**Project kick-off: long-endurance VTOL fixed-wing drone**

Survey and supply teams work where there is no runway. They need an unmanned aircraft that rises vertically from a flat clearing, flies most of a working day on its wings, and lands where it started. We will build 50 a year.

**Payload and flight**
- Payload: 20 kg on either of two stations. Customers' mounting frames use two M6 screws 150 mm apart at each station.
- One bay must take an instrument of 350 × 220 × 200 mm, lowered in from above and looking straight down.
- Take-off mass: 100 kg at most. Empty mass target: 55 kg.
- Cruise near 110 km/h for 5 hours with 20 kg aboard; dash at 160 km/h.
- At least 3 minutes of hover per flight, with vertical thrust of 1.6 times take-off weight for gusts.
- Flight loads up to 3 g. Touchdown at up to 1.3 m/s sink.

**Size and handling**
- Span no more than 5.2 m, for the clearings in use.
- It travels in a van. Taken apart for the road, no piece may exceed 3.5 × 1.5 × 1.3 m.
- Ground crew must be able to shut down all propulsion from outside, with their hands at least 400 mm from anything that turns.

**Environment**
- Outdoors in rain, from -10 to 40 °C, with fuel or charge supplied in the field.

**Who makes it**
Our own workshop does sheet and plate fabrication. It has no composite lay-up, and 50 a year does not justify hardened moulds. Propulsion, electronics and standard sections can be bought.

Please return with a layout, the load cases behind it, and a frank list of targets that the design misses.

---

Positions are in millimetres: x from the centre line, y aft from the nose, z up from the floor.

## Weight, power and loads

Take-off weight is 981 N. Shared by four lift rotors, hover takes 245 N each, and the 1.6 margin gives 392 N as the structural case. Assuming a lift-to-drag ratio of 10 and a 70% efficient propeller, cruise needs 98 N × 30.6 m/s / 0.7 = 4.3 kW.

## Decisions

**1. Petrol for cruise, batteries for hover.** Five hours at 4.3 kW is 21.5 kWh. Lithium packs hold about 0.21 kWh/kg, so batteries alone would weigh 102 kg. A two-stroke at 0.5 kg/kWh burns 11 kg. The tank takes about 15 kg.

**2. Four fixed lift rotors and one pusher.** Tilting the lift rotors would save the engine's propeller, but their 380 mm pitch at 4,300 rpm advances only 27 m/s, below cruise speed.
- Lift: a 1,016 mm rotor needs 2.7 kW in theory for 245 N, about 3.9 kW in practice. That is 11 N m at 3,350 rpm; the direct-drive motor is rated at 14. Full thrust of 405 N takes 11 × 405/245 = 18 N m, against a 19 N m peak: too close until a thrust stand proves it.
- Supply: two 12-cell packs in series give 88.8 V. Hover draws about 200 A, so 22 Ah lasts 6.6 minutes.
- Pusher: 559 mm pitch at 5,400 rpm is 50 m/s, which leaves slip at the 44 m/s dash. It takes the engine's full 17 N m.

**3. Two wings, joined by booms.** A single wing would carry its spar through the hull at the centre of gravity, where payload and tank belong, and its booms would overhang by 690 mm: 270 N m each. With a wing at each end, the boom is a beam on two supports and sees 145 N m. The wings total about 2.1 m², counted through the hull, at 4.65 m span: a lift coefficient of 0.8 in cruise. The rotors hang under the booms, so their wash misses both wings.

**4. Balance by position.** Both packs (9.3 kg) lie 1.07 m ahead of the rotors' middle at y 1350. The engine group, about 6 kg, sits 1.5 m behind it. The tank's centre is at y 1360, so burning fuel hardly moves the balance.

**5. A hull open on top.** One cover, on eight latches, gives access to batteries, payload and tank; the front pack slides ahead under the deck. The cover carries no hull bending; carbon sill strips, flank chords and two belly longerons do. Nine plywood frames hold the section. The payload is screwed down onto two aluminium beams, each with two M6 threads 150 mm apart, over a belly hatch left clear in the middle.

**6. Formed PET skins over carbon spars.** Without lay-up, double curvature needs a formed sheet, and PET resists petrol. It grows with heat, though, and carbon hardly does: over 40 K the rear skin moves 4.7 mm at its tip (1,695 × 70e-6 × 40). Only the root rib is bonded to both. Five ribs slide on the spar with 0.3 mm of play, and the skins have 3 mm of room round the boom's pads. Foam webs stop the skins from buckling.

**7. Plug-in wings.** Carbon joiners slide into tubes across the hull, and one M6 screw locks each.
- Front: 392 N at both rotors puts 355 N on the wing. The stub tube sees 331 N m where the sleeve ends: 142 MPa.
- Rear: 3 g puts an estimated 610 N m into the bare aluminium sleeve between the joiners. With 3,350 mm³ of section modulus that is 182 MPa, against about 240 at yield.

**8. Metal-to-metal booms.** Each rotor's lift runs through an aluminium plate and lattice keel onto an aluminium wing rib, so no formed skin is clamped.

**9. Control surfaces.** The servo holds 0.8 N m. A 22 mm arm and 36 mm horn make that 1.3 N m at the hinge; the rudder is estimated to need 1.2. Before release, its hinge moment must be measured, or its travel limited at speed. Elevators sit on the front wing, ailerons on the rear.

**10. Engine mount.** Four isolators clamp the engine plate from both faces. Torque, and the engine's weight in a hard gust, shear the worst pair with an estimated 121 N. The thinner rubber takes 74 N of it over 530 mm²: 0.14 MPa. Metal stops the travel at 2.5 mm.

**11. Landing on a bow and a fin.** A single 6.35 mm bow in 7075 is the only spring. The legs stop about 60% of the mass: 25 J each at 1.3 m/s, or about 660 N at the foot with the rotors still lifting. Across the bolt holes that is about 460 MPa, or 485 with 20 kg on the front beam, against 500 at yield: the bow must be widened there and its fatigue worked out. The fin carries the rest on a rubber sole.

**12. Cables, hoses and stops.** Power runs from a bus ahead of the payload, along the flanks and through blind-mating connectors at wing roots and booms. Each fuel hose is one length, clipped behind barbs. The fuel valve stands above the petrol and shuts when unpowered. A nose key closes the lift contactor; the latching button beside it stops lift and engine alike.

## Making

- Hull, wing, boom and fin skins, cover and belly hatches: vacuum-formed in female moulds, routed, painted.
- Frames, floors, rear spar webs, root and sliding ribs, fin core: laser-cut plywood, sealed on all edges.
- Front spar webs, keels, boom ribs, motor and engine plates: laser-cut aluminium, then drilled, tapped or bored.
- Control-surface skins: flat PET, bent hot.
- Leg bow: laser-cut, bent on the brake, edges linished.
- Wing tips, end blocks, bus hood: sintered nylon, without moulds.
- Tank: rotationally moulded polyethylene.
- Bought: motors, controllers, rotors, engine, pusher, servos, packs, avionics, connectors, latches, carbon sections.

## Assembly and service

1. Build frames, floors, spar webs and sleeves outward from the middle frame in a jig.
2. Add longerons and chords, then lower shells, legs, fin and upper shells.
3. Slide in the tail web with its firewall; mount the engine.
4. Fit the tank and packs through the top, the avionics through their own belly hatch.
5. Plug in and lock the wings, swing in the booms, bolt them, then fit motors and propellers.

For service, each motor controller drops out from below. Once the engine and its plate are off, the firewall unscrews with the ignition, starter controller and throttle servo on it.

## Check against the memo

- **Take-off mass 100 kg:** to be tested by weighing, since the margin is thin: an estimated 64.6 empty + 14.8 fuel + 20 payload = 99.4 kg. Larger front motors and fin, fuses, tail foot and legs will probably outweigh the 0.6 kg left. The tank must then be filled less; five hours burn 11 kg.
- **Empty mass 55 kg:** missed, at an estimated 65 kg. Plastic skins on metal and carbon members are heavy. Will the buyer accept this, since 20 kg and five hours' petrol still fit?
- **20 kg on either station:** to be tested. Two full stations at once exceed 100 kg.
- **Instrument bay:** met. About 390 mm of length is clear behind the motor cables, with at least 230 of width and 270 of height, for 350 × 220 × 200.
- **Thrust 1.6:** 1.65 overall, but missed at the front pair with 20 kg aboard: 1.36 with the load on the front beam, 1.56 on the rear one. The front rotors need about 480 N each (405 × 1.6 / 1.36); motors, supply and front structure must be resized.
- **Hover 3 minutes:** met by calculation: 22 Ah / 200 A = 6.6 minutes.
- **Five hours, 160 km/h:** to be tested; fuel suggests nearly 7 hours.
- **3 g and 1.3 m/s:** to be tested, but the tail misses 1.3 m/s. The fin has no spring: 6 mm of sole means at least 14 g. It needs a foot with 57 mm of spring travel (1.3² / 29.4) for 3 g, all of it below the present sole, or the pusher strikes the floor. The legs must reach down as much further, or the tail lands first and throws the nose onto legs that are already near yield.
- **Span:** met, 4.65 m of 5.2.
- **Van:** met, within 3.5 × 1.5 × 1.3 m. The hull, the largest piece, is 3.09 m long, about 1.22 wide and 1.02 high with the pusher upright, or 1.08 once foot and legs reach 57 mm lower.
- **Shutdown:** met. The key is drawn out before flight, so it would have to be put back first. The latching button beside it therefore breaks both of the contactor's paths and the engine's circuit. Key and button are over 500 mm from every propeller, against 400.
- **Rain and temperature:** to be tested.
- **Field supply:** met. Petrol is pumped in through the flank's coupling; the packs lift out to charge.
- **Workshop:** no lay-up or hardened moulds, but nylon sintering and tank moulding must be ordered outside. Will the buyer agree?

Weak spots: the fin is too small to hold the heading without the autopilot, and must be enlarged. The motor branches have no fuses of their own, since four rotors leave none to spare. Each needs one at the bus that carries full thrust yet blows before the cable burns. The pusher's tip clears the floor by only 55 mm. Lest it throw stones, the engine must start and stop in the air.

## Next steps

These changes aren't yet in the model that follows; all four hold up its release.

1. Draw fuses, tail foot, larger fin, longer legs on a wider bow.
2. Resize the front lift.
3. Test starting in hover, with a cold engine at -10 °C, and measure the rudder's hinge moment.
4. Settle the empty mass.

design.py (build123d, millimetres) builds the pieces and their assembly, and ends with product, the parts list, where each made piece names the folder of its shop programs. Its other words: joins: how the copies of a body hold; cables: drawn only; order: each copy with the way it comes from, and how far; show: about six seconds of the product at work; carries: the load of its use; yearly: how many are made in a year; spec: the ratings, loads, sizes and flows of such a product; tools: tool points with their payload; balances: it walks, flies, swims or balances. Part 1 of 5:

FILE: design.py
"""Tandem-wing petrol-electric VTOL aircraft: four lift rotors under two booms, and one pusher."""

import math
from bisect import bisect
from functools import cache
from itertools import accumulate

from build123d import *


# Airframe pieces are built about the aircraft's datum: x to port, y aft from the nose, z up from the floor.
PORT, STARBOARD = 1, -1
SIDES = (PORT, STARBOARD)
BOND, SEAM = 0.1, 0.18  # glue lines: of cut pieces, and between two formed halves
PITCH = {3: 0.5, 4: 0.7, 5: 0.8, 6: 1, 8: 1.25, 12: 1.75}
BASE, HANGING = (Align.CENTER, Align.CENTER, Align.MIN), (Align.CENTER, Align.CENTER, Align.MAX)

BODY_WALL, WING_WALL, FIN_WALL, BOOM_WALL = 1.4, 1.1, 1.1, 1.2
TRAILING_EDGE = 4  # two skins and their bond
LAP, BOOM_LAP, NOSE_LAP, LAP_SHEET, NOSE_BEAD = 24, 16, 0.045, 0.5, 2  # strips behind the seams: widths, share of a wing's chord, thickness, glue ahead of it
CAMBER, CAMBER_AT = 0.03, 0.4  # the aerofoil's mean line

# ---- Fuselage. Stations: y, half width, keel, crown
BODY = [(0, 0, 488, 488), (30, 73, 428, 537), (100, 120, 396, 583), (200, 148, 382, 633), (400, 170, 373, 700), (700, 177, 367, 745),
        (1000, 169, 365, 753), (1400, 153, 363, 728), (1800, 137, 365, 684), (2200, 116, 381, 647), (2500, 90, 406, 624), (2735, 64, 430, 607)]
BODY_END, BODY_FULL = BODY[-1][0], (2.3, 2.5)  # how full the section is above and below its widest line
BODY_JOINT = 1185  # the skin is formed in eight shells, which meet at this y, at the widest line and in the middle
SPLICE, SPLICE_BREAK = 50, (116, 125)  # width of the strips that lap fore and aft shells; x between which they leave room for a longeron
SILL = [(140, 655), (200, 633), (300, 599), (415, 578), (700, 553), (1010, 549), (1300, 560), (1495, 585), (1590, 630), (1665, 700), (1700, 745)]  # the cover's seam: y, z
SILL_WIDTH, SILL_OPENING, SILL_FILLET, COVER_GAP = 20, (250, 1600), 4, 0.25
SEAL, SEAL_SQUEEZE = (8, 3), 0.9  # the sponge strip in the cover's rim: width and thickness; the latches press it so far onto the sill
TOOLING_HOLE, TOOLING_HOLES = 4.2, {"Fore": ((14, 236), (153, 520), (151, 930)), "Aft": ((142, 1230), (133, 1440), (14, 1614))}  # in the sill, to hold a shell on the router
SIDE_LATCHES, TOP_LATCHES = (410, 1010, 1495), (200, 1665)
LATCH_WIDTH, LATCH_LEVER, LATCH_KEEPER, LATCH_HEIGHT = 18, 30, 18, 6  # width; reach from the seam over the shell and over the cover
LATCH_SHEET, LATCH_PIVOT, LATCH_OPEN, LATCH_RIVETS, RIVET_ROW, RIVET_HOLE = 1.5, (-27, 3), 58, (-13, 11), 4.5, 3.1  # rivets: from the seam, in shell and cover
HATCHES, HATCH_WIDTH, HATCH_INSET, BELLY_SCREW_X, HATCH_GAP = {"Belly hatch": 2, "Avionics hatch": 4}, 170, 2, 30, 0.5  # the frame ahead of each
HULL_LAPS = {"Nose keel": (40, 599), "Tank keel": (BODY_JOINT + SPLICE // 2 + 1, 1561), "Tail keel": (1851, 2296), "Crown": (1785, 2721), "Flank": (1005, 1865)}  # from y, to y
DRAIN, DRAINS, LIMBER = 6, {"Fore": ((18, 366), (18, 588)), "Aft": ((18, 1400), (18, 1862))}, (44, 6)  # in the low points of the belly, where they also hold a shell on the router; the frames' notches that lead to them
PITOT_Y, PITOT_Z, PITOT_D, PITOT_SLOT = (20, 175), 572, 6, (68, 94)
GNSS_Y, LINK_AERIAL_Y, AERIAL_D, AERIAL_H, AERIAL_CORNER, STUD_D = 1765, 1725, 62, 26, 14, 12
# y and z on the starboard flank: the key and the stop button at the nose, both clear of all five propellers, and the fuelling coupling, behind the avionics bay
SWITCH_AT, STOP_AT, COUPLING_AT = (182, 590), (222, 585), (1890, 612)

# ---- Wings. rows: x, leading edge y, chord, thickness; point, incidence, slope: the chord plane
FRONT = dict(rows=[(520, 298, 255, 42), (1600, 48, 166, 26)], point=(520, 298, 473), incidence=5, slope=-3.4)
REAR = dict(rows=[(330, 2003, 474, 70), (480, 2045, 409, 58), (660, 2080, 354, 49), (860, 2116, 311, 43), (1105, 2150, 279, 39),
                  (1590, 2205, 235, 33), (2080, 2260, 191, 27)], point=(330, 2003, 527), incidence=3.5, slope=0.55)
WINGS = {"Front": FRONT, "Rear": REAR}
# Tips: x, leading edge y, chord, thickness, rise over the chord plane
FRONT["tip"] = [(*FRONT["rows"][-1], 0), (1640, 42, 158, 25, 0), (1680, 56, 133, 21, 2), (1715, 88, 94, 15, 4), (1745, 130, 48, 9, 7), (1761.5, 160, 16, 5, 9)]
REAR["tip"] = [(*REAR["rows"][-1], 0), (2140, 2266, 184, 26, 2), (2195, 2273, 167, 23, 12), (2245, 2286, 136, 18, 32), (2290, 2308, 92, 13, 60), (2325, 2345, 16, 5, 91)]
# Each tip is one hollow piece of sintered nylon, and its spigot is bonded between the skins
TIP_JOINTS, TIP_WALL = {"Front": 1590, "Rear": 2070}, 1.7  # x of the joints
TIP_SPIGOT, SPIGOT_WALL = 10, 3
# Root blends. corner and foot: nose y, tail y, height over and depth under the widest line; stand_off: of the corner from the flank, at nose, middle and tail
FRONT.update(corner=(402, 600, 46, 8), stand_off=(10, 2, 205), foot=(130, 990, 92, 52))
REAR.update(corner=(1958, 2503, 56, 27), stand_off=(25, 8, 30), foot=(1880, 2590, 84, 54))
BLEND_SINK, BLEND_FILLET = 3.5, 5
# Inside the wings. spar: (x, y) of two points of its axis; tubes: diameter, bore, from x, to x, the first being the joiner
FRONT.update(spar=((520, 382), (1600, 108)), joint=565, sleeve=(42, 35), lock=430, ribs=(745, 925, 1250, 1400, 1545), rib_sheets=(3, 6, 3, 3, 6),
             tubes=[(27.8, 22.1, 290, 1000), (22, 18.1, 450, 1230), (18, 14, 1110, 1570)])
REAR.update(spar=((1105, 2245), (2080, 2335)), joint=375, sleeve=(42, 36), lock=295, ribs=(610, 860, 1440, 1730, 2035), rib_sheets=(3, 3, 6, 3, 6),
            tubes=[(35.6, 30.1, 95, 840), (30, 25.1, 335, 1400), (25, 20.1, 1260, 1700), (20, 16, 1580, 2050)])
# The front stubs are too thin for the sleeve: it ends at this x, and a carbon tube that is bonded in it (diameter, bore, from x) takes the joiner
SLEEVE_END, STUB_TUBE, SLEEVE_PIN, JOINER_CHAMFER = 200, (34.6, 28, 50), (6, 60), 1.5
# Foam webs from skin to skin keep the thin skins from buckling. From x, offset aft of the spar there, to x, offset there
FRONT.update(webs=[(580, -20, 1085, -20), (650, 41, 1065, 41), (650, 73, 1010, 65), (1125, -17, 1578, -15), (1115, 22, 1570, 15), (1105, 58, 1562, 48)])
REAR.update(webs=[(450, -78, 1075, -50), (450, -24, 1075, -22), (450, 24, 1090, 22), (400, 76, 1100, 64), (400, 134, 1100, 106),
                  (1120, -52, 2055, -40), (1120, -21, 2055, -16), (1120, 21, 2055, 16), (1210, 64, 2005, 40)])
# Offsets aft of the spar: locating pin, root connector, motor cable, servo lead
FRONT.update(pin=100, socket=36, lane=26, lead=None, lock_from=-1, lock_hole=(16, 16))
REAR.update(pin=170, socket=-46, lane=-38.5, lead=35, lock_from=1, lock_hole=(36, 22))
ROOT_RIB, BOOM_RIB, SKIN_WEB, ROOT_GAP, RIB_NOSE = 6, 12, 5, 0.4, 0.05
RIB_GAP, ROOT_GASKET = 3, 4  # between a panel's root rib and the stub's; the sponge gasket that is squeezed into it
# The skins grow with heat and the carbon spar doesn't, so only the root rib is bonded to both. Ribs A to E slide on the spar, and the skins slide over the boom's rib.
RIB_PLAY, SKIN_TRAVEL = 0.3, 3  # of a rib on the spar; spanwise room round what stands through a skin at the boom
SLEEVE_BEND, PLUG_LENGTH, PLUG_CHAMFER, PIN_D, SOCKET_D = 150, 24, 0.8, 10, 24
MAIN_CABLE, MOTOR_CABLE, CORE, MOTOR_HOLE, STARTER_LEAD, SUPPLY_LEAD, LEAD, LEAD_HOLE = 12, 15, 6.5, 18, 8, 6, 4, 8

# ---- Control surfaces. Hinge frame: x aft, y up, z outboard along the pins
# hinge: x of its inner end, length. end_play: at its outer end, for the skin to shrink into. servo: its shaft
FRONT.update(surface="Elevator", hinge=(668, 390), end_play=1)
REAR.update(surface="Aileron", hinge=(1190, 820), end_play=2)  # the autopilot mixes them as elevons: they move together for pitch, against the elevators, and apart for roll
SURFACE_CHORD, SURFACE_NOSE, SURFACE_TAIL, SURFACE_DROOP, SURFACE_RANGE = 44, 8.5, 1.3, 4.5, 25
# They are built like the wings: a skin over a foam core, with a carbon spar on the hinge line and a hard block in each end for the pins.
# An aileron weighs 0.16 kg; on its pushrod it swings at about 170 Hz, far above the wing's bending and twisting, so it needs no balance weight
SURFACE_SKIN, SURFACE_SPAR, END_BLOCK, BLOCK_SPIGOT = 0.5, (15.8, 14), 22, 12  # the spar's diameter and bore; lengths of a block and of its spigot in the spar
HINGE_PIN, HINGE_PIN_LENGTH, SECOND_PIN, BUSH_D, END_GAP, LINK_PLATE = 4, 24, 19, 5.5, 1, 3
HINGE_COLLAR, COLLAR_GAP, HINGE_WEB = (8, 3), 0.2, 2  # diameter and length: it keeps a surface at its inner hinge
NOTCH, REAR_WEB, HORN, ARM, SPINDLE, SPLINE = -7, -13, 36, 22, 6, 4.2
SERVO_AT, SERVO_CASE, SERVO_EARS = (-56, 2.1), (-8, 28, 15, 33), (-12, 32)  # case: from x, to x, thickness, height
SERVO_TORQUE, SERVO_STALL, SERVO_SPEED = 0.8, 2.5, 400  # N m that it holds for good, N m at stall, degrees a second. Full travel at top speed asks 1.2 N m at the rudder's hinge, 0.8 at an aileron's
SERVO_OPENING, SERVO_HATCH, HATCH_LAP = (-77, -18, -38, 14), 0.8, 7
PUSHROD = math.hypot(SERVO_AT[0], HORN - ARM + SERVO_AT[1])
WING_SURFACE = dict(chord=SURFACE_CHORD, droop=SURFACE_DROOP, servo=SERVO_AT)
FRONT.update(WING_SURFACE)
REAR.update(WING_SURFACE)
# The fin is too small to weathercock the hull, so the autopilot holds the heading with a rudder. It ends above the fin's foot, and its linkage lies to starboard.
# hinge: z of its upper end, length. Its frame has y to port and z downward
RUDDER = dict(surface="Rudder", hinge=(350, 295), end_play=0, chord=95, droop=0, servo=(-math.sqrt(PUSHROD**2 - (HORN - ARM) ** 2), 0))
SURFACES, RUDDER_LEAD_Y = {**WINGS, "Fin": RUDDER}, 2556

# ---- Booms. Stations: y, half width, underside, top
BOOM = [(180, 0, 468, 468), (195, 16, 447, 483), (230, 24, 432, 498), (310, 28, 422, 512), (420, 28, 417, 517), (560, 28, 404, 518), (660, 28, 396, 519), (750, 28, 405, 520),
        (850, 28, 435, 520), (965, 28, 453, 520), (1900, 28, 453, 520), (2040, 28, 453, 522), (2150, 28, 457, 524), (2250, 26, 470, 526), (2330, 19, 490, 528), (2390, 10, 510, 528)]
BOOM_X, BOOM_FULL, BOOM_MIDDLE, SADDLE_GAP = 1105, (5, 5, 2.1), 486.5, 0.5
PODS = {"Front": (660, 385), "Rear": (2040, 430)}  # y of the rotor, z of the motor's seat
POD_D, POD_H, POD_SKIRT, POD_FILLET = 136, 86, 20, 2
FRONT_BOLTS, REAR_BOLTS, BOLT_WELL = ((202, 475), (301, 502)), ((2219, 540), (2295, 491)), 12  # y, and z under the head
BOLTS, PAD = {"Front": FRONT_BOLTS, "Rear": REAR_BOLTS}, 18  # each bolt draws the keel onto a pad of the wing's rib that stands through the skin
KEEL, KEEL_BAR, KEEL_THREAD, MOTOR_PLATE, PLATE_SINK, FORMER = 12, 6, (5, 14), 8, 11.4, 4
KEEL_RUNS, KEEL_FEET, KEEL_FOOT = {"Front": (193, 790), "Rear": (1925, 2325)}, 52, (14, 26)  # y; the two feet on the motor plate: from its middle, length and height
KEEL_KNOTS = {"Front": (345, 410, 500, 608, 660, 712, 787), "Rear": (1928, 1988, 2040, 2092, 2125, 2195)}  # y where the lattice's bars meet, above and below in turn
# The rear keel's lower bar runs ahead along the belly, beside the rods, and takes their load past the pod. It lies on a thick, elastic bond, since the shell grows more with heat
KEEL_LAP, KEEL_LAP_BOND = 1750, 1.5  # from y
BOOM_LAPS = {"Front": (740, 1020), "Middle": (1200, 1570)}  # behind the lower seam
CONTROLLERS, CONTROLLER, CONTROLLER_FLANGE, CONTROLLER_SCREWS = {"Front": 1110, "Rear": 1660}, (34, 130, 28), (42, 152, 3), (12, 72.5)
SEAT_Z, SEAT, SEAT_WINDOW = 462, (168, 4), 160  # a controller is screwed to its seat from below: length and thickness of the seat, length of the window
GASKET, GASKET_GAP = (3, 1.5), 1.2  # width and thickness; squeezed by a fifth
BOOM_STRIP, BOOM_ROD = (16, 3, 522, 2100), (6, 23.3, 470, 420, 1965)  # carbon chords: width, thickness, from y, to y; diameter, x, z, from y, to y
BOOM_PLUG, BOOM_PLUGS = (16, 40, 20), {"Front": (273, 462), "Rear": (2205, 508)}  # y and z of the faces that mate as the boom is swung onto the wings

# ---- Lift motors and rotors. Blade rows: radius, chord, thickness, rise
MOTOR_D, MOTOR_H, MOTOR_PCD, HUB_PCD, MOTOR_SHAFT, MOTOR_BEARING = 136, 40, 64, 32, 15, (28, 7)
ROTOR = [(16, 48, 14, 0), (50, 62, 13, 0), (100, 86, 11, 1), (160, 104, 10, 2), (260, 84, 7, 5), (380, 54, 5, 9), (508, 29, 3, 14)]
ROTOR_PITCH, ROTOR_HUB, CLAMP_PLATE = 380, (60, 16), (48, 3)  # a rotor lifts 245 N at 3350 rpm and 405 N at 4300
MOTOR_PLUG, MOTOR_SOCKET = (42, 18, 10), (26, 20)  # from the axis, diameter, length; diameter, length
ROTOR_ANGLE, ROTOR_TURNS, PUSHER_TURN = -37, (0, 20, -2, 0), 2.5

# ---- Ventral fin: z, leading edge y, trailing edge y, thickness
FIN = [(0, 2617, 2816, 20), (90, 2553, 2790, 23), (175, 2473, 2766, 26), (280, 2343, 2736, 31), (350, 2219, 2716, 35), (440, 2030, 2690, 40)]
FIN_CORE, FIN_TONGUE, SOLE = 12, {7: 470, 8: 520}, 6  # the tongue's height in each of its two frames

# ---- Front legs: one bow
LEG_SHEET, LEG_BEND, LEG_ANGLE, LEG_TOP, LEG_FLAT, LEG_WALL = 6.35, 50, 53, 364, 87, 2
LEG_ROOT, LEG_FOOT, LEG_CHAMFER = (398, 482), (404, 470), 0.4
LEG_BOLT_X, LEG_BOLT_YS, LEG_HOLE, LEG_SEAT, LEG_THREAD = 72, (413, 467), 9, 384, 21  # they are screwed into the underside of the front spar webs
LEG_BOLTS = [(side * LEG_BOLT_X, y) for side in SIDES for y in LEG_BOLT_YS]
LEG_SPACER_D, LEG_SPACER_BORE, SPACER_CHAMFER = 24, 8.5, 0.3  # they clamp the bow, and pass the legs' bending into the webs

# Frames: y, thickness, z of the window's lower edge
FRAMES = [(150, 6, 445), (380, 6, 540), (600, 6, 540), (1146, 12, 412), (1562, 6, 452), (1844, 6, 452), (2040, 6, 440), (2300, 6, 490), (2520, 12, 545)]
FRAME_RIM, PLY, TENON = 34, 6, 30
FLOOR_TENONS, WEB_TENONS = {"Nose tray": 38, "Power tray": 70, "Tank floor": 22, "Avionics shelf": 55}, {"Front": 428, "Rear": 527}  # x, or z, of their middles
FIREWALL, FIREWALL_PLAY, FIREWALL_SCREWS = 4, 0.5, [(side * x, z) for x, z in ((52, 500), (16, 591)) for side in SIDES]  # it unscrews, and brings the tail web and its units with it
TAIL_RING, TAIL_RING_RIM, TAIL_RING_LUG = 8, 7, 18
FIREWALL_WINDOW, GROMMET_LIP = (-22, 22, 502, 540, 10), (3, 2)  # from x, to x, from z, to z, radius; width and thickness
FIREWALL_LEADS = {"Generator": (14, 524, 8), PORT: (-3, 516, 5), STARBOARD: (-12, 531, 5), "Sensor": (-1, 531, 3)}  # x, z, diameter; by side, the plug leads
LONGERON, LONGERON_RUN, LONGERON_SHARE, LONGERON_NOTCH = (12, 10), (376, 2718), 0.74, (0.6, -0.8)  # diameter and bore; y; of the half width; way of its notches
SILL_STRIP, CHORD_BOND = (14, 2.5, 390, 1500), 0.2  # width, thickness, from y, to y; its glue line
FLANK_CHORD = ((1215, 540), (1870, 580))  # y and z of its ends: the same strip, which laps the sill's and runs on past the opening into the closed tail
HOSE, HOSE_HOLE, HOSE_AT, VENT_AT, VENT_DROP = 8, 12, (-14, 480), (40, 1900), 30  # petrol hose 5 x 8: x and z in the firewall; x and y of the vent, which ends so far under the belly
POWER_LANE, SIGNAL_LANE, LANE_INSET, LANE_HOLE, LOW_WINDOW = 497, 522, 19, 15, (52, 500)  # the last: half width and top of the windows under the power tray
SPAR_WEBS = {"Front": (1, LEG_BOLT_X, 16), "Rear": (6, 71, PLY)}  # frame ahead of it, x of its middle, thickness
REAR_WEB_EDGES, WEB_HUB, WEB_BAR, WEB_POST = (470, 585), 60, 9, 460  # the front one is an aluminium lattice with a hub for the sleeve, and posts up to this z
# Floors: frame ahead, half width, z of the underside
FLOORS = {"Nose tray": (0, 108, 428), "Power tray": (1, 104, 523), "Tank floor": (3, 90, 392), "Avionics shelf": (4, 84, 440)}
BEAM, BEAM_TOP, BEAM_HALF, BEAM_BOLT, LOAD_X, LOAD_THREAD, HATCH_THREAD = 12, 408, 92, (52, 394), 75, (6, 14), 14
HATCH_BAR, PAYLOAD_SOCKET = (40, 388), (128, 440, 16)  # half length and top; x, z and diameter in the payload bay's rear frame
TANK, TANK_ROUND, TANK_WALL, TANK_NECK = (220, 400, 268), 45, 3, (-100, 64, 14, 38)  # neck: y, diameter, height, bore
STOPPER_CAP, NIPPLES, NIPPLE_AT = (50, 8), {"Fill": -12, "Vent": 12}, (6, 7)  # diameter and thickness; x of its elbows; their y, and their height over the cap
VALVE_Y, VALVE, VALVE_OUTLET, VALVE_THREAD = -9, (20, 36), 18, (8, 7)  # it is screwed into the cap: diameter and height; height of its outlet; diameter and length
BARB, BARB_LAND, BARB_CONE = (5.2, 6.2, 3.4), 9, 4  # every hose tail: diameter, diameter of its two barbs, bore; length under the clip; length of a barb
HOSE_CLIP, COUPLING_THREAD = (7.6, 0.5, 5), 18  # the clip's bore as closed, its band's thickness and width: it squeezes the hose's wall by a fifth
STRAP, TANK_STRAPS = (25, 1.2), (-10, 110)
# The two packs lie across the nose, against the engine's weight. Empty, the centre of gravity lies at the rotors' middle, y 1350, and 40 ahead of the neutral point; the tank sits on it.
# The front pack goes down through the cover's opening first, and slides ahead under the deck
BATTERY, BATTERY_YS, BATTERY_PLUG = (206, 91, 116), (239.5, 331), (45, 28, 16, 20)  # plugs, on top: x, y, diameter, height

# ---- Equipment: floor, x, y, (width, length, height), 1 on the floor or -1 under it. Two screws each, through feet at the ends
FOOT, FOOT_HIGH, PILOT_HOLE, DAMPER_HOLE = 12, 3, 2.1, 4.2
BACKUP, CRADLE_WALL, CRADLE_POST, CRADLE_PLAY = (52, 66, 40), 2, 8, 0.4  # the backup pack lies in a cradle, which keeps the screws from its cells
UNITS = {"Converter": ("Nose tray", 0, 175, (110, 36, 22), 1), "Main fuse": ("Power tray", 0, 476, (124, 40, 36), 1), "Contactor": ("Power tray", -52, 418, (58, 58, 72), 1),
         "Power sensor": ("Power tray", 52, 418, (50, 40, 24), 1), "Data link": ("Avionics shelf", -42, 1797, (52, 66, 20), -1),
         "Backup cradle": ("Avionics shelf", 42, 1795, (BACKUP[0] + 2 * CRADLE_WALL, BACKUP[1] + 2 * CRADLE_WALL, BACKUP[2] + CRADLE_WALL), -1)}
# The plus and the minus bar lie end to end, 16 apart. Each has three terminals: for the rear motors, the front motors and the main lead
BUS_AT, BUS_PLATE, BUS_X, BUS_PITCH, CLINCH_HOLE = (0, 530), (70, 22, 3), 43, 23, 8.7
BUS_INSULATOR, BUS_HOOD, HOOD_WALL, BUS_SCREWS, STANDOFF = (176, 60, 2), (172, 34, 20), 2, (72, 24), 10
LUGS = {"Main lug": (16, 3, 12, 34), "Motor lug": (13, 2, 9, 28)}  # width and thickness of the palm, diameter of the barrel, reach
# The hub board and the autopilot hang under the avionics shelf, over a hatch. The board's x points to starboard
HUB_AT, HUB_BOARD, HUB_SCREWS, HUB_CORNER = (0, 1640), (150, 108, 2), (70, 49), 3
HUB_PORTS = {"Converter": (-50, -46), "Sensor": (-28, -48), "Pitot": (-10, -48), "Contactor": (10, -48), "Arming A": (30, -48), "Arming B": (46, -48), "Payload": (-68, 0), "Tank": (68, 0),
             "Port front wing": (-68, -29), "Starboard front wing": (68, -29), "Port rear wing": (-68, 29), "Starboard rear wing": (68, 29),
             "Backup": (-52, 46), "Generator": (-34, 46), "Autopilot A": (-12, 47), "Autopilot B": (9, 47), "Rudder": (26, 48), "Throttle": (38, 48), "Data link": (53, 48),
             "Charger": (-44, 4), "Ignition": (50, 18), "Valve": (50, 4), "Engine stop": (50, -10)}
# Each lead that leaves the shelf is pressed into a rubber comb at its edge, which takes its weight off the plug. Ways: y, diameter of the lead, its plug to port and to starboard
COMB_WAYS = [(1604, 3, "Pitot", "Arming B"), (1613, 4, "Sensor", "Arming A"), (1623, 4, "Port front wing", "Starboard front wing"), (1634, 6, None, "Converter"), (1645, 4, "Payload", "Contactor"),
             (1654, 3, None, "Tank"), (1663, 3, None, "Valve"), (1672, 3, None, "Engine stop"), (1681, 4, "Port rear wing", "Starboard rear wing"), (1691, 4, None, "Ignition"),
             (1702, 6, "Generator", None), (1712, 4, "Rudder", "Throttle")]
COMB, COMB_X, COMB_GRIP = (72, 103, 4), 96, 0.4  # from x, to x, thickness; x of its ways; they are so much tighter than the leads
AUTOPILOT_AT, AUTOPILOT, DAMPERS, DAMPER = (0, 1728), (96, 46, 30), (38, 15), (12, 12)

# ---- Engine and pusher
# The crankshaft carries the pusher, which is pitched for the top speed: there it takes 17 N m at 5400 rpm, and its tips run at Mach 0.8
THRUST_Z, PUSHER_Y, PUSHER_HUB, PUSHER_PCD, PUSHER_PITCH = 535, 3020, (62, 32), 34, 559
PUSHER = [(14, 44, 26, 0), (60, 44, 22, 0), (130, 58, 15, 0), (220, 68, 11, 0), (330, 60, 8, 0), (430, 42, 5, 0), (470, 30, 4, 0), (480, 16, 3, 0)]
SPINNER = (72, 12, 38, 24)  # diameter, its plain length, whole length, diameter at the nose
SPINNER_HOLES = (5.5, 10)
# Each mount is two bonded rubbers that a through bolt draws onto both faces of the engine plate, so that neither is pulled, and the plate stays on the bolt if they tear.
# Torque and weight shear a pair with 121 N: 0.14 MPa and 1.6 of travel, of the 2.5 at which the bushes meet the sleeve
MOUNTS, MOUNT_D, MOUNT_H, REBOUND_H = [(x, z) for x in (36, -36) for z in (470, 565)], 30, 20, 15  # heights as clamped
MOUNT_PLATE, MOUNT_SLEEVE, MOUNT_BORE, MOUNT_SPIGOT, SNUBBER = 2, (10, 6.4), 15, (18, 3.5), 3
ENGINE_PLATE, ENGINE_LUGS, ENGINE_SPACER, LUG = 8, [(x, z) for x in (58, -58) for z in (THRUST_Z - 80, THRUST_Z + 60)], (14, 24, 6.5), 8
PLATE_Y = BODY_END + MOUNT_H
LUG_Y = PLATE_Y + ENGINE_PLATE + ENGINE_SPACER[1]
CRANKCASE = [(33, LUG_Y + 1), (40, 2816), (42, 2868), (39, 2912), (29, 2946), (23, 2970), (23, 2984)]  # radius, y
GENERATOR, CRANK_D, CRANK_Y = (90, 2982, 26, 7), 20, 2830  # the starter-generator's housing: diameter, y, length, edge radius; the crankshaft and where its drawn length starts
CYLINDERS, CYLINDER_REACH, CYLINDER_NECK = {PORT: 2864, STARBOARD: 2880}, 130, (62, 76, 44, 6)  # y of each; x of the plug's seat; the neck's diameter, and its flange's size, x and thickness
CYLINDER = [(56, 68, 72, 26), (63, 80, 85, 28), (85, 89, 93, 28), (115, 92, 96, 28), (133, 88, 92, 28), (140, 78, 82, 26)]  # x, length, height, corner radius
FIN_SLOT, BARREL_SLOTS, HEAD_SLOTS, HEAD_RECESS = 2.5, (70, 8, 7), (8, 8), (68, 72, 20, 3)  # slots: first x, pitch and number; pitch and number. Recess: length, height, corner radius, depth
SILENCER, SILENCER_AT, DOWN_PIPE = (56, -88, 52, 10), (109, -81), (36, 28, -67, 74)  # diameter, from y, to y, edge radius; x and z of its axis; diameters at the can and at the end, y, drop
PLUG_LEAD = (14, 20)  # where the lead leaves a plug's cap: over its seat, and aft of it
EXHAUST_PORT, CARBURETTOR_SEAT = (30, 56, -51), -44  # width, length and z of the flange; z
THROTTLE_AT, THROTTLE_SERVO_Y, THROTTLE_RANGE = (8, 2850, 452), 2665, 37
TAIL_WEB, TAIL_WEB_TENONS = (2550, 441, 565), ((441, 457), (546, 565))  # from y, from z, to z; z of the tenons in the firewall
# The web's tongue slides into a fork of the last frame, which keeps it from swinging with the engine; it still comes out with the firewall
WEB_TONGUE, TONGUE_RAMP = (2512, 547), (10, 12)  # y of its tip and z of its underside; length and rise of the ramp that leads it in
WEB_FORK, FORK_MOUTH = (17, 14), (9, 6)  # width, and height over the window's lower edge; width and depth of the slot's flare
IGNITION_AT, IGNITION = (2610, 528), (80, 50, 28)
STARTER_AT, STARTER = (2610, 542), (72, 44, 24)  # its controller, on the web's other side


# ================================================================ outer form
def blend(rows, at):
    """The row at a value of the first column, on smooth curves that never overshoot the rows."""
    k = min(max(bisect([r[0] for r in rows], at) - 1, 0), len(rows) - 2)
    rate = lambda i, c: (rows[i + 1][c] - rows[i][c]) / (rows[i + 1][0] - rows[i][0])

    def slope(i, c):
        p, q = rate(max(i - 1, 0), c), rate(min(i, len(rows) - 2), c)
        return 2 * p * q / (p + q) if p * q > 0 else 0

    a, b = rows[k], rows[k + 1]
    h = b[0] - a[0]
    t = (at - a[0]) / h
    return [(1 + 2 * t) * (1 - t) ** 2 * a[c] + t * (1 - t) ** 2 * h * slope(k, c) + t * t * (3 - 2 * t) * b[c] + t * t * (t - 1) * h * slope(k + 1, c) for c in range(1, len(a))]


def steps(a, b, count):
    return [a + (b - a) * k / count for k in range(count + 1)]


def tan(degrees):
    return math.tan(math.radians(degrees))


def nosed(rows, y):
    """A station of a body with a round nose."""
    return blend([(math.sqrt(r[0] - rows[0][0]), *r[1:]) for r in rows], math.sqrt(max(y - rows[0][0], 0)))


def chord_z(wing, x, y):
    x0, y0, z0 = wing["point"]
    return z0 + (x - x0) * tan(wing["slope"]) - (y - y0) * tan(wing["incidence"])


# The fuselage's widest line, where its moulds part: it runs along both wing roots
WIDEST = [(0, BODY[0][2]), *((y, chord_z(FRONT, FRONT["point"][0], y)) for y in (150, 250, 600, 800)), (980, 421), (1150, 441), (1400, 481), (1750, 522),
          *((y, chord_z(REAR, REAR["point"][0], y)) for y in (1930, 1990, 2490, 2530)), (BODY_END, 506)]


def widest(y):
    return blend(WIDEST, y)[0]


def oval(half, low, mid, high, full, count):
    """Points (x, z) at even steps round a rounded section, from the keel up the port side. full: its exponents above and below mid, and across if that differs."""
    fine = []
    for a in steps(-math.pi / 2, math.pi / 2, 360):
        n, reach = (full[0], high - mid) if a > 0 else (full[1], mid - low)
        r = (abs(math.cos(a)) ** n + abs(math.sin(a)) ** n) ** (-1 / n)
        fine.append((half * abs(r * math.cos(a)) ** (n / full[2] if full[2:] else 1), mid + reach * r * math.sin(a)))
    run = [0, *accumulate(math.dist(a, b) for a, b in zip(fine, fine[1:]))]
    side = []
    for s in steps(0, run[-1], count // 2):
        i = min(bisect(run, s) - 1, len(fine) - 2)
        side.append([p + (q - p) * (s - run[i]) / (run[i + 1] - run[i]) for p, q in zip(fine[i], fine[i + 1])])
    return side + [(-x, z) for x, z in side[-2:0:-1]]


def sunk(ring, at, wall, closed=True):
    """The points of ring(at), moved into the body by wall, square to its surface."""
    here = ring(at)
    if not wall:
        return here
    ahead, n = ring(at + 1e-3), len(here)
    middle, normals = sum(here, Vector()) / n, []
    for k, p in enumerate(here):
        before, after = (here[k - 1], here[(k + 1) % n]) if closed else (here[max(k - 1, 0)], here[min(k + 1, n - 1)])
        along = sum((d.normalized() for d in (p - before, after - p) if d.length), Vector())
        normals.append(along.cross(ahead[k] - p).normalized())
    inward = math.copysign(wall, sum(v.dot(middle - p) for v, p in zip(normals, here)))
    return [p + v * inward for p, v in zip(here, normals)]


def hoop(points):
    return Wire([Edge.make_spline(points, periodic=True, parameters=list(range(len(points) + 1)))])


def spindle(ring, stations, breaks, wall, past=0, turn=0):
    """A smooth solid along y through closed rings, lofted from break to break; with wall, the room inside it, which runs on past its tail."""
    rings = [sunk(ring, y, wall) for y in stations]
    for k, shift in ((0, 0), (-1, past)):
        y = sum(p.Y for p in rings[k]) / len(rings[k]) + shift
        rings[k] = [Vector(p.X, y, p.Z) for p in rings[k]]
    hoops, ends = [hoop(r[turn:] + r[:turn]) for r in rings], [0, *map(stations.index, breaks), len(rings)]
    skin = [face for a, b in zip(ends, ends[1:]) for face in Shell.make_loft(hoops[a:b + 1]).faces()]
    return Solid(Shell([*skin, Face(hoops[0]), Face(hoops[-1])])).fix()


def blended(trunk, limbs, radius, trim=lambda solid: solid, shortest=0):
    """The solids as one, trimmed, with a fillet where their faces meet."""
    whole = trim(trunk.fuse(*limbs))
    on = lambda solid, edge: solid.shell().distance_to(edge @ 0.4) < 0.01
    return whole.fillet(radius, whole.edges().filter_by(lambda edge: edge.length > shortest and any(on(limb, edge) for limb in limbs) and on(trunk, edge)))


def body_ring(y):
    half, keel, crown = nosed(BODY, y)
    return [Vector(x, y, z) for x, z in oval(half, keel, widest(y), crown, BODY_FULL, 48)]


def flank(y, z):
    """x of the fuselage's port side."""
    half, keel, crown = nosed(BODY, y)
    n, reach = (BODY_FULL[0], crown - widest(y)) if z > widest(y) else (BODY_FULL[1], widest(y) - keel)
    return half * (1 - min(abs(z - widest(y)) / reach, 1) ** n) ** (1 / n)


@cache
def body(wall=0, upper=True):
    """Its seam runs along the half that isn't asked for."""
    stations = [*(round(r * r, 1) for r in steps(0.7, math.sqrt(120), 14)), 140, 172, 222, 280, *steps(350, BODY_END + 10, 30)]
    return spindle(body_ring, stations, [120], wall, past=wall, turn=0 if upper else 24)


def foil(u, chord, thickness, camber=CAMBER, edge=TRAILING_EDGE):
    """Height over the chord line at u of the chord: (underside, top)."""
    half = 5 * (thickness - 0.3 * edge) * (0.2969 * math.sqrt(u) - 0.126 * u - 0.3516 * u**2 + 0.2843 * u**3 - 0.1036 * u**4) + u * edge / 2
    line = camber * chord * (1 - ((u - CAMBER_AT) / (CAMBER_AT if u < CAMBER_AT else 1 - CAMBER_AT)) ** 2)
    return line - half, line + half


# Stations round an aerofoil, from the trailing edge over the top and back below: (share of the chord, 1 on top)
ROUND_FOIL = [(1 - math.cos(k * math.pi / 36), k < 0) for k in range(-18, 19)]


def foil_wire(points):
    return Wire([Edge.make_spline(points, parameters=list(range(len(points)))), Edge.make_line(points[-1], points[0])])


def foil_points(ring, at, wall):
    """An aerofoil's points; with wall, those of the room inside, which ends ahead of the trailing edge."""
    points = sunk(ring, at, wall, closed=False)
    for end, near in ((0, 1), (-1, -2)):
        points[end] += (points[near] - points[end]).normalized() * 1.15 * wall
    return points


def wing_ring(wing, x):
    nose, chord, thickness = blend(wing["rows"], x)
    return [Vector(x, nose + u * chord, chord_z(wing, x, nose + u * chord) + foil(u, chord, thickness)[top]) for u, top in ROUND_FOIL]


def tip_row(wing, x):
    """Leading edge, chord, thickness and rise, from the straight panel to the very tip."""
    return blend(wing["tip"], x) if x >= wing["tip"][0][0] else [*blend(wing["rows"], x), 0]


def tip_ring(wing, x, wall=0):
    nose, chord, thickness, lift = tip_row(wing, x)
    rates = [b - a for a, b in zip(blend(wing["tip"], x - 0.5), blend(wing["tip"], x + 0.5))] if x >= wing["tip"][0][0] else [0] * 4
    lean, inset = math.hypot(1, rates[3]), wall * math.hypot(1, rates[0])
    nose, chord = nose + inset, chord - inset - 1.15 * wall
    return [Vector(x, nose + u * chord, chord_z(wing, x, nose + u * chord) + lift + lean * foil(u, chord, thickness - 2 * wall, edge=TRAILING_EDGE - 2 * wall)[top]) for u, top in ROUND_FOIL]


@cache
def panel(name, wall=0):
    """The port wing panel with its tip, a little longer at the root than its skins; with wall, the room inside its straight part."""
    wing = WINGS[name]
    rows, (start, *_), (end, *_) = wing["rows"], wing["tip"][0], wing["tip"][-1]
    level = lambda points, x: foil_wire([Vector(x, p.Y, p.Z) for p in points])
    straight = [level(foil_points(lambda x: wing_ring(wing, x), x, wall), x) for x in steps(rows[0][0] - 5 - wall, start, 3 * len(rows) - 4)]
    lofts = [straight] if wall else [straight, [straight[-1], *(foil_wire(tip_ring(wing, x)) for x in steps(start, end, 40)[1:])]]
    return Solid(Shell([*(face for rings in lofts for face in Shell.make_loft(rings).faces()), Face(straight[0]), Face(lofts[-1][-1])])).fix()


def stub_ring(wing, t):
    """The root blend: t runs from 0, where the panel's form ends, to 1 just under the fuselage's skin."""
    x0, nose, chord, thickness = wing["rows"][0]
    if t < 0:
        return wing_ring(wing, x0 - 480 * t)
    (c0, c1, c_up, c_down), (f0, f1, f_up, f_down), (s0, s1, s2) = wing["corner"], wing["foot"], wing["stand_off"]
    low, high = foil(0.3, chord, thickness)
    points = []
    for u, top in ROUND_FOIL:
        h, edge = foil(u, chord, thickness)[top], (1 if top else -1) * u * TRAILING_EDGE / 2
        ys = (nose + u * chord, c0 + u * (c1 - c0), f0 + u * (f1 - f0))
        lens = math.sqrt(u) * (1 - u) * (1 + 1.5 * u) / 0.62
        hs = (h, edge + (h - edge) * (c_up / high if top else -c_down / low), edge + lens * (f_up if top else -f_down))
        xs = (x0, flank(ys[1], widest(ys[1]) + hs[1]) + s1 + (s0 - s1) * (1 - u) ** 4 + (s2 - s1) * u**3, flank(ys[2], widest(ys[2]) + hs[2]) - BLEND_SINK)
        x, y, h = ((1 - t) ** 2 * a + 2 * t * (1 - t) * b + t * t * c for a, b, c in (xs, ys, hs))
        points.append(Vector(x, y, widest(y) + h))
    return points


@cache
def stub(name, wall=0):
    """The port wing stub: a little longer than the shells at its root rib, and closed deep inside the fuselage."""
    wing = WINGS[name]
    rings = [foil_points(lambda t: stub_ring(wing, t), t, wall) for t in steps(-0.25, 1, 15)]
    outer = wing["rows"][0][0] + 120 + wall
    wires = [foil_wire([Vector(outer, p.Y, p.Z) for p in rings[0]]), *map(foil_wire, rings[1:])]
    deep = foil_wire([Vector(20 - wall, p.Y, p.Z) for p in rings[-1]])
    return Solid(Shell([*Shell.make_loft(wires).faces(), *Shell.make_loft([wires[-1], deep], ruled=True).faces(), Face(wires[0]), Face(deep)])).fix()


def boom_ring(y):
    half, low, high = nosed(BOOM, y)
    return [Vector(x, y, z) for x, z in oval(half, low, (low + high) / 2, high, BOOM_FULL, 32)]


def pod(y, z, wall):
    """The dome over a lift motor, with a skirt that is trimmed off."""
    r, h, low = POD_D / 2 - wall, POD_H - POD_SKIRT - wall, wall - POD_SKIRT - 8
    dome = Edge.make_three_point_arc((r, 0, 0), ((r - h) + h * math.sqrt(0.5), 0, h * math.sqrt(0.5)), (r - h, 0, h))
    outline = Wire([dome, *Wire.make_polygon([(r, 0, 0), (r, 0, low), (0, 0, low - 10), (0, 0, h), (r - h, 0, h)], close=False).edges()])
    return Pos(0, y, z + POD_SKIRT) * Rot(0, 0, 80) * Solid.revolve(Face(outline), 360, Axis.Z)


@cache
def boom_trunk(wall=0):
    nose = BOOM[0][0]
    stations = [*(nose + round(r * r, 1) for r in steps(1, 10, 12)), *steps(nose + 125, 1000, 18), 1200, 1400, 1600, *steps(1800, BOOM[-1][0] - wall, 16)]
    return spindle(boom_ring, stations, [nose + 100, 1000, 1800], wall, turn=12)


@cache
def boom(wall=0):
    return blended(boom_trunk(wall), [pod(y, z, wall) for y, z in PODS.values()], POD_FILLET + wall)


def fin_ring(z):
    nose, tail, thickness = blend(FIN, z)
    return [Vector(foil(u, tail - nose, thickness, 0)[top], nose + u * (tail - nose), z) for u, top in ROUND_FOIL]


@cache
def fin(wall=0):
    heights = steps(-10 - wall, 435 + wall, 28)
    rings = [foil_points(fin_ring, z, wall) for z in heights]
    for k in (0, -1):
        rings[k] = [Vector(p.X, p.Y, heights[k]) for p in rings[k]]
    return Solid.make_loft([foil_wire(ring) for ring in rings])


# ================================================================ places and outlines
def block(x0, x1, y0, y1, z0, z1):
    return Solid.make_box(abs(x1 - x0), abs(y1 - y0), abs(z1 - z0), Plane((min(x0, x1), min(y0, y1), min(z0, z1))))


def flip(v):
    v = Vector(v)
    return Vector(-v.X, v.Y, v.Z)


def sided(v, side):
    return Vector(v) if side == PORT else flip(v)


def both(place, flat=False):
    """A place to port and its counterpart to starboard. flat: the piece is the same on both faces; else it is the same to both sides of its x-z plane."""
    p = Plane(place) if isinstance(place, Location) else place
    return [p.location, Plane(flip(p.origin), x_dir=flip(p.x_dir), z_dir=flip(p.z_dir) * (-1 if flat else 1)).location]


def handed(shape, side):
    """A port piece as it is, or its mirror image for starboard."""
    with BuildPart() as piece:
        add(shape)
        if side == STARBOARD:
            mirror(about=Plane.YZ, mode=Mode.REPLACE)
    return piece.part


def aimed(at, way):
    """The place of a round piece whose z axis points that way."""
    return Plane(Vector(at), z_dir=Vector(way)).location


def slab(x0, x1, y0, y1, radius=0, z=0):
    """A rectangle in plan, with round corners."""
    return rounded([(x0, y0, z), (x1, y0, z), (x1, y1, z), (x0, y1, z)], radius)


def rounded(corners, radius):
    face = Face(Wire.make_polygon([Vector(p) for p in corners]))
    return face.fillet_2d(radius, face.vertices()) if radius else face


def disc(x, y, d):
    return Face(Wire.make_circle(d / 2, Plane((x, y, 0))))


def turned(*profile):
    """A solid of revolution about z from points (radius, z)."""
    return Solid.revolve(Face(Wire.make_polygon([(r, 0, z) for r, z in profile])), 360, Axis.Z)


def blind_thread(d, length):
    """A tapped hole down from z = 0, with the drill's run-out under it."""
    core, drilled = (d - PITCH[d]) / 2, length + 3 * PITCH[d]
    return turned((0, 0), (d / 2, 0), (d / 2, -length), (core, -length), (core, -drilled), (0, -drilled - 0.6 * core))


def upright(face):
    """What a router takes out when it follows this outline in plan."""
    return Solid.extrude(face, (0, 0, 900))


def side_face(line, z):
    """The face in side view between a smooth line of (y, z) and the height z."""
    points = [Vector(0, *p) for p in line]
    ends = [points[-1], Vector(0, points[-1].Y, z), Vector(0, points[0].Y, z), points[0]]
    return Face(Wire([Edge.make_spline(points), *Wire.make_polygon(ends, close=False).edges()]))


def crosswise(face, half):
    return Solid.extrude(Pos(-half, 0, 0) * face, (2 * half, 0, 0))


def section_lines(solid, plane):
    """A solid's section as short lines, in the plane's own x and y."""
    lines = []
    for edge in solid.intersect(Face.make_rect(6000, 6000, plane))[0].edges():
        curve, count = edge.geom_adaptor(), 1 if edge.geom_type == GeomType.LINE else 360
        points = [plane.to_local_coords(Vector(curve.Value(t))) for t in steps(curve.FirstParameter(), curve.LastParameter(), count)]
        lines += [(a.X, a.Y, b.X - a.X, b.Y - a.Y) for a, b in zip(points, points[1:])]
    return lines


def reach(lines, start, way):
    """The point where a ray first meets the lines."""
    best = math.inf
    for x, y, dx, dy in lines:
        if (cross := way[0] * dy - way[1] * dx) and -1e-6 <= ((x - start[0]) * way[1] - (y - start[1]) * way[0]) / cross <= 1 + 1e-6:
            best = min(best, t) if (t := ((x - start[0]) * dy - (y - start[1]) * dx) / cross) > 0 else best
    return (start[0] + best * way[0], start[1] + best * way[1])


def edges_within(solid, plane, thickness, stations):
    """Lower and upper edge, at these x, of a plate about that plane which touches the solid's faces from inside."""
    cuts = [section_lines(solid, plane.offset(s * thickness / 2)) for s in SIDES]
    return ([max(reach(c, (x, -2000), (0, 1)) for c in cuts) for x in stations], [min(reach(c, (x, 2000), (0, -1)) for c in cuts) for x in stations])


def between(lower, upper):
    """The face between two smooth lines, with straight ends."""
    return Face(Wire([Edge.make_spline([Vector(p) for p in lower]), Edge.make_line(lower[-1], upper[-1]), Edge.make_spline([Vector(p) for p in upper[::-1]]), Edge.make_line(upper[0], lower[0])]))


def crosscut(y):
    """The plane of a frame: its x to port, its y up, its z forward."""
    return Plane((0, y, 0), x_dir=(1, 0, 0), z_dir=(0, -1, 0))


def lengthwise(x):
    """A plane in side view: its x aft, its y up, its z to port."""
    return Plane((x, 0, 0), x_dir=(0, 1, 0), z_dir=(1, 0, 0))


def ring_within(solid, y, thickness, middle):
    """The outline of a frame that touches the solid's faces from inside."""
    cuts = [section_lines(solid, crosscut(at)) for at in (y, y + thickness)]
    ways = [(math.sin(a), -math.cos(a)) for a in steps(0, 2 * math.pi, 88)[:-1]]
    return Face(hoop([Vector(min((reach(c, (0, middle), w) for c in cuts), key=lambda p: math.dist(p, (0, middle)))) for w in ways]))


def bays(knots, bar, radius=3):
    """The windows of a lattice whose bars zigzag from knot to knot."""
    faces = [Face(Wire.make_polygon([Vector(p) for p in knots[k:k + 3]]).offset_2d(-bar / 2)) for k in range(len(knots) - 2)]
    return [face.fillet_2d(radius, face.vertices()) for face in faces]


def make_lap(form, wall, band, glue=BOND):
    """A strip behind the seam of two skins. form(wall) is the room inside them, and band what the strip covers."""
    with BuildPart() as lap:
        add(form(wall + glue) & band)
        add(form(wall + glue + LAP_SHEET), mode=Mode.SUBTRACT)
    return lap.part


# ---- fuselage
def parting(x, y):
    """Height of the surface where the fuselage's moulds part."""
    return widest(y) + max(abs(x) - FRONT["point"][0], 0) * tan(FRONT["slope"])


def sill(y):
    return blend(SILL, y)[0]


def sill_line(lift):
    line = [(y, sill(y), math.atan(sill(y + 0.5) - sill(y - 0.5))) for y in steps(SILL[0][0] + 1, SILL[-1][0] - 1, 64)]
    return [(y - lift * math.sin(a), z + lift * math.cos(a)) for y, z, a in line]

def under_parting(lift):
    profile = side_face([(y, widest(y) + lift) for y in steps(-150, BODY_END + 150, 120)], 100).outer_wire()
    kink = FRONT["point"][0]
    return Solid.make_loft([Pos(x, 0, parting(x, 0) - widest(0)) * profile for x in (-kink - 400, -kink, kink, kink + 400)], ruled=True)


def parted(solid, upper, gap):
    """What lies above or below the parting, so far from it."""
    return solid - under_parting(gap) if upper else solid & under_parting(-gap)


def over_sill(lift):
    return crosswise(side_face(sill_line(lift), 900), 300)


def surface_point(y, z=None, side=PORT):
    """A point of the fuselage's skin and its outward normal: on the flank at height z, else on the crown (side 1) or keel (side -1)."""
    ray = Axis((0, y, widest(y)), (0, 0, side)) if z is None else Axis((0, y, z), (side, 0, 0))
    return max(body(0, z is not None or side > 0).find_intersection_points(ray), key=lambda hit: hit[0].dot(ray.direction))


def frame_back(k):
    return FRAMES[k][0] + FRAMES[k][1]


def bay(k):
    """From the back of a frame to the front of the next."""
    return frame_back(k), FRAMES[k + 1][0]


def floor_top(name):
    return FLOORS[name][2] + PLY


def lane(y, z, side=PORT):
    """Where cables run along the flank."""
    return Vector(side * (flank(y, z) - LANE_INSET), y, z)


def longeron_at(y):
    """The port longeron's axis: the tube is sprung along the inside of the belly."""
    ray = Axis((LONGERON_SHARE * nosed(BODY, y)[0], y, widest(y)), (0, 0, -1))
    at, normal = min(body(BODY_WALL, False).find_intersection_points(ray), key=lambda hit: hit[0].Z)
    return at - normal * (LONGERON[0] / 2 + BOND / 2)


def flank_chord_section(y, wider=0, deeper=0, past=0):
    """The corners of the port flank chord, which lies flat on the inside of the skin. wider, deeper and past give the room for it in a frame."""
    (y0, z0), (y1, z1) = FLANK_CHORD
    at, out = surface_point(y, z0 + (z1 - z0) * (y - y0) / (y1 - y0))
    up, half = out.cross(Vector(0, 1, 0)).normalized(), SILL_STRIP[0] / 2 + wider
    return [at - out * (BODY_WALL + CHORD_BOND + depth) + up * s * half for s, depth in ((-1, -past), (1, -past), (1, SILL_STRIP[1] + deeper), (-1, SILL_STRIP[1] + deeper))]


def mortises(k):
    """In frame k, for the tenons of floors and spar webs: from x, to x, from z, to z."""
    floors = [(FLOOR_TENONS[name], z) for name, (ahead, _, z) in FLOORS.items() if k - ahead in (0, 1)]
    found = [(x - TENON / 2, x + TENON / 2, z, z + max(PLY, 0.75 * FRAMES[k][1])) for x, z in floors]
    found += [(x - t / 2, x + t / 2, WEB_TENONS[name] - TENON / 2, WEB_TENONS[name] + TENON / 2) for name, (ahead, x, t) in SPAR_WEBS.items() if k - ahead in (0, 1)]
    return [(side * (x0 - BOND), side * (x1 + BOND), z0 - BOND, z1 + BOND) for x0, x1, z0, z1 in found for side in SIDES]


def through_frames_of(k):
    """A tenon's reach in y: through the frames at both ends of a bay."""
    return FRAMES[k][0], frame_back(k + 1)


def floor_tenons(name, k):
    return [slab(side * FLOOR_TENONS[name] - TENON / 2, side * FLOOR_TENONS[name] + TENON / 2, *through_frames_of(k)) for side in SIDES]


def grid(centre, half):
    return [(centre[0] + i * half[0], centre[1] + j * half[1]) for i in SIDES for j in SIDES]


def circle(d, count, start=0):
    return [(d / 2 * math.cos(a), d / 2 * math.sin(a)) for a in (math.radians(start + k * 360 / count) for k in range(count))]


def unit_screws(name):
    _, x, y, size, _ = UNITS[name]
    return [(x + s * (size[0] + FOOT) / 2, y) for s in SIDES]


def belly_screws(hatch):
    front, back = bay(HATCHES[hatch])
    return [(s * BELLY_SCREW_X, y) for y in (front + BEAM / 2 + HATCH_INSET, back - BEAM / 2 - HATCH_INSET) for s in SIDES]


def belly(x, y):
    """Height of the fuselage's underside."""
    half, keel, _ = nosed(BODY, y)
    return widest(y) - (widest(y) - keel) * (1 - abs(x / half) ** BODY_FULL[1]) ** (1 / BODY_FULL[1])


# ---- wings
def skin_z(wing, x, y):
    """Heights of a panel's underside and top."""
    nose, chord, thickness = blend(wing["rows"], x)
    return [chord_z(wing, x, y) + h for h in foil(min(max((y - nose) / chord, 0), 1), chord, thickness)]


def midway(wing, x, y):
    return Vector(x, y, sum(skin_z(wing, x, y)) / 2)


def spar_frame(wing, x):
    """The plane square to the spar at x: its x aft, its y up, its z outboard."""
    a, b = (midway(wing, *p) for p in wing["spar"])
    way = (b - a).normalized()
    return Plane(a + way * ((x - a.X) / way.X), x_dir=Vector(0, 0, 1).cross(way), z_dir=way)


def in_wing(wing, x, offset):
    """Midway between the skins, so far aft of the spar; in the plane square to the spar."""
    frame = spar_frame(wing, x)
    p = frame.from_local_coords((offset, 0))
    return (offset, frame.to_local_coords(midway(wing, p.X, p.Y)).Y)


def wing_point(wing, x, offset):
    return spar_frame(wing, x).from_local_coords(in_wing(wing, x, offset))


def root_place(wing, offset, along=0):
    """On a line parallel to the spar, measured from the root joint."""
    return spar_frame(wing, wing["joint"]).location * Pos(*in_wing(wing, wing["joint"], offset), along)


def root_rib_frame(wing, outboard):
    return spar_frame(wing, wing["joint"]).offset(outboard * (ROOT_RIB + RIB_GAP) / 2)


def tip_frame(name):
    """In side view, and square to the wing's slope."""
    wing, x = WINGS[name], TIP_JOINTS[name]
    return Plane((x, 0, chord_z(wing, x, wing["tip"][0][1])), x_dir=(0, 1, 0), z_dir=(1, 0, tan(wing["slope"])))


def root_cut(wing, outboard):
    """In plan, what lies outboard (1) or inboard (-1) of the root joint."""
    frame = spar_frame(wing, wing["joint"])
    at, aft, out = Vector(frame.origin.X, frame.origin.Y), frame.x_dir, Vector(frame.z_dir.X, frame.z_dir.Y).normalized() * outboard
    return rounded([at + aft * u + out * v for u, v in ((-250, -ROOT_GAP / 2), (400, -ROOT_GAP / 2), (400, 130), (-250, 130))], 0)


def hinge_frame(wing):
    x0, length = wing["hinge"]
    if wing is RUDDER:
        top, foot = (Vector(0, blend(FIN, z)[1], z) for z in (x0, x0 - length))
        aft = Vector(1, 0, 0).cross(foot - top).normalized()
        return Plane(top - Vector(0, (wing["chord"] + SURFACE_TAIL + 1) / aft.Y, 0), x_dir=aft, z_dir=foot - top)
    a, b = (midway(wing, x, sum(blend(wing["rows"], x)[:2]) - SURFACE_CHORD - SURFACE_TAIL - 1) for x in (x0, x0 + length))
    way, up = (b - a).normalized(), Vector(-tan(wing["slope"]), tan(wing["incidence"]), 1)
    return Plane(a, x_dir=up.cross(way), z_dir=way)


def surface_span(wing):
    """Between the two hinge ribs."""
    return wing["hinge"][1] + 2 * (LINK_PLATE + END_GAP)


def surface_length(wing):
    return wing["hinge"][1] - wing["end_play"]


def beside_rudder(*corners):
    """Points (x, z) of the rudder's hinge frame, in the aircraft's middle plane."""
    return [hinge_frame(RUDDER).from_local_coords((x, 0, z)) for x, z in corners]


def hinge_plan(wing, x0, x1, z0, z1, height, radius):
    """A rectangle of the hinge frame, seen from above."""
    frame = hinge_frame(wing)
    corners = [frame.from_local_coords((x, height, z)) for x, z in ((x0, z0), (x1, z0), (x1, z1), (x0, z1))]
    return rounded([(p.X, p.Y) for p in corners], radius)


def servo_hatch_place(wing):
    """Flat against the skin, on the side of the servo's arm."""
    frame, (x0, x1, z0, z1) = hinge_frame(wing), SERVO_OPENING

    def under(x, z):
        p = frame.from_local_coords((x, -11, z))
        if wing is RUDDER:
            nose, tail, thickness = blend(FIN, p.Z)
            return Vector(foil((p.Y - nose) / (tail - nose), tail - nose, thickness, 0)[0], p.Y, p.Z)
        return Vector(p.X, p.Y, skin_z(wing, p.X, p.Y)[0])

    xm, zm = (x0 + x1) / 2, (z0 + z1) / 2
    aft, out = under(x1, zm) - under(x0, zm), under(xm, z1) - under(xm, z0)
    plane = Plane(under(xm, zm), x_dir=aft, z_dir=out.cross(aft))
    low = min(plane.to_local_coords(under(x, z)).Z for x in steps(x0 - HATCH_LAP, x1 + HATCH_LAP, 8) for z in (z0 - HATCH_LAP, z1 + HATCH_LAP))
    return plane.offset(low - BOND - SERVO_HATCH / 2)


def throttle_frame(y):
    """Like a hinge frame, with the levers pointing up."""
    return Plane((THROTTLE_AT[0], y, THROTTLE_AT[2]), x_dir=(0, -1, 0), z_dir=(1, 0, 0))


# ================================================================ fuselage
def sill_opening():
    ys = steps(SILL_OPENING[0] + 32, SILL_OPENING[1] - 30, 20)
    port = [Vector(flank(y, sill(y)) - SILL_WIDTH, y) for y in ys]
    edges = [Edge.make_spline(port), Edge.make_spline([flip(p) for p in port])]
    edges += [Edge.make_three_point_arc(p, (0, y), flip(p)) for p, y in zip((port[0], port[-1]), SILL_OPENING)]
    return Face(Wire(edges))


def belly_opening(hatch, gap=0):
    (front, back), inset = bay(HATCHES[hatch]), HATCH_INSET + gap
    return slab(gap - HATCH_WIDTH / 2, HATCH_WIDTH / 2 - gap, front + inset, back - inset, 25 - gap)


def shell_cuts(part, upper):
    """What is routed out of a port fuselage shell, in plan."""
    wing = FRONT if part == "Fore" else REAR
    lock, (length, width) = spar_frame(wing, wing["lock"]).origin, wing["lock_hole"]
    access = disc(lock.X, lock.Y, width) if length == width else slab(lock.X - length / 2, lock.X + length / 2, lock.Y - width / 2, lock.Y + width / 2, width / 2 - 1)
    cuts = [root_cut(wing, 1)] + [access] * (upper == (wing["lock_from"] > 0))
    if upper:
        return cuts + [sill_opening(), slab(-4, 4, *PITOT_SLOT, 3) if part == "Fore" else disc(0, GNSS_Y, STUD_D + 1)]
    if part == "Fore":
        return cuts + [belly_opening("Belly hatch"), *(disc(LEG_BOLT_X, y, LEG_SPACER_D + 1) for y in LEG_BOLT_YS)]
    return cuts + [belly_opening("Avionics hatch"), slab(-FIN_CORE / 2 - 0.5, FIN_CORE / 2 + 0.5, FRAMES[7][0] - 2.5, frame_back(8) + 2.5, 2.5), disc(0, RUDDER_LEAD_Y, LEAD_HOLE)]


def holding_holes(part, upper):
    """Places on the outside of a port shell, and diameters."""
    return [((x, y, sill(y)), TOOLING_HOLE) for x, y in TOOLING_HOLES[part]] if upper else [((x, y, belly(x, y)), DRAIN) for x, y in DRAINS[part]]


@cache
def shell_solids(part, upper):
    """The form of a port shell's mould, and the room inside the shell. The upper ones have a sill for the cover."""
    solids = []
    for wall, radius in ((0, SILL_FILLET), (BODY_WALL, SILL_FILLET)):  # the sheet bridges the sill's corner, and is as round inside as outside
        solid = body(wall, upper)
        if upper:
            solid = solid.cut(over_sill(-wall))
            solid = solid.fillet(radius, solid.edges().filter_by(lambda e: SILL[0][0] < (p := e @ 0.4).Y < SILL[-1][0] and abs(p.Z - sill(p.Y)) < 4))
        solids.append(blended(solid, [stub("Front" if part == "Fore" else "Rear", wall)], BLEND_FILLET + wall, lambda whole: parted(whole, upper, -0.8), 10 * (part == "Fore")))
    return solids


@cache
def port_shell(part, upper):
    (outside, room), (front, back) = shell_solids(part, upper), (-50, BODY_JOINT - BOND) if part == "Fore" else (BODY_JOINT + BOND, BODY_END)
    with BuildPart() as shell:
        add(outside)
        add(block(SEAM / 2, 900, front, back, 0, 900), mode=Mode.INTERSECT)
        add(under_parting(BOND if upper else -BOND), mode=Mode.SUBTRACT if upper else Mode.INTERSECT)
        add(room & block(-5, 900, front - 5, back + 5, 0, 900), mode=Mode.SUBTRACT)
        add([upright(face) for face in shell_cuts(part, upper) + [disc(x, y, d) for (x, y, _), d in holding_holes(part, upper)]], mode=Mode.SUBTRACT)
    return shell.part


def shell_holes(part, upper, side):
    """What is drilled in one shell: places on the skin, and diameters."""
    holes = [(at, RIVET_HOLE) for at in rivet_places(0) if upper and at.position.X * side > 0 and (at.position.Y < BODY_JOINT) == (part == "Fore")]
    if side == STARBOARD and upper:
        holes += [(aimed(*surface_point(*at, STARBOARD)), STUD_D + 0.5) for at in ([SWITCH_AT, STOP_AT] if part == "Fore" else [COUPLING_AT])]
    if side == PORT and not upper and part == "Aft":
        holes.append((aimed((*VENT_AT, belly(*VENT_AT)), (0, 0, -1)), HOSE_HOLE))
    return holes


def make_shell(part, upper, side):
    with BuildPart() as shell:
        add(handed(port_shell(part, upper), side))
        if holes := shell_holes(part, upper, side):
            add([at * Solid.make_cylinder(d / 2, 10, Plane.XY.offset(-5)) for at, d in holes], mode=Mode.SUBTRACT)
    return shell.part


def make_top_cover():
    with BuildPart() as cover:
        add(body())
        add(body(BODY_WALL), mode=Mode.SUBTRACT)
        add(over_sill(COVER_GAP), mode=Mode.INTERSECT)
        with Locations(*rivet_places(1)):
            Cylinder(RIVET_HOLE / 2, 8, mode=Mode.SUBTRACT)
    return cover.part


def make_cover_seal():
    """Runs all round inside the cover's rim. It is drawn at its free thickness, into the sill that it presses on."""
    (width, thickness), port_room = SEAL, body(BODY_WALL + BOND / 2) & block(0, 300, 0, BODY_END, 0, 900)
    rims = [max((port_room & over_sill(lift)).edges(), key=lambda edge: edge.bounding_box().max.X) for lift in (-SEAL_SQUEEZE, thickness - SEAL_SQUEEZE)]
    lower, upper = (rim if (rim @ 0).Y < (rim @ 1).Y else rim.reversed() for rim in rims)
    sections = []
    for t in steps(0, 1, 120):
        inward = width * (UP.cross(lower % t).normalized() if 0 < t < 1 else AFT * (1 - 2 * t))
        inward += UP * (sill((lower @ t + inward).Y) - sill((lower @ t).Y))
        sections.append(Wire.make_polygon([lower @ t, upper @ t, upper @ t + inward, lower @ t + inward]))
    with BuildPart() as seal:
        add(Solid.make_loft(sections))
        mirror(about=Plane.YZ)
    return seal.part
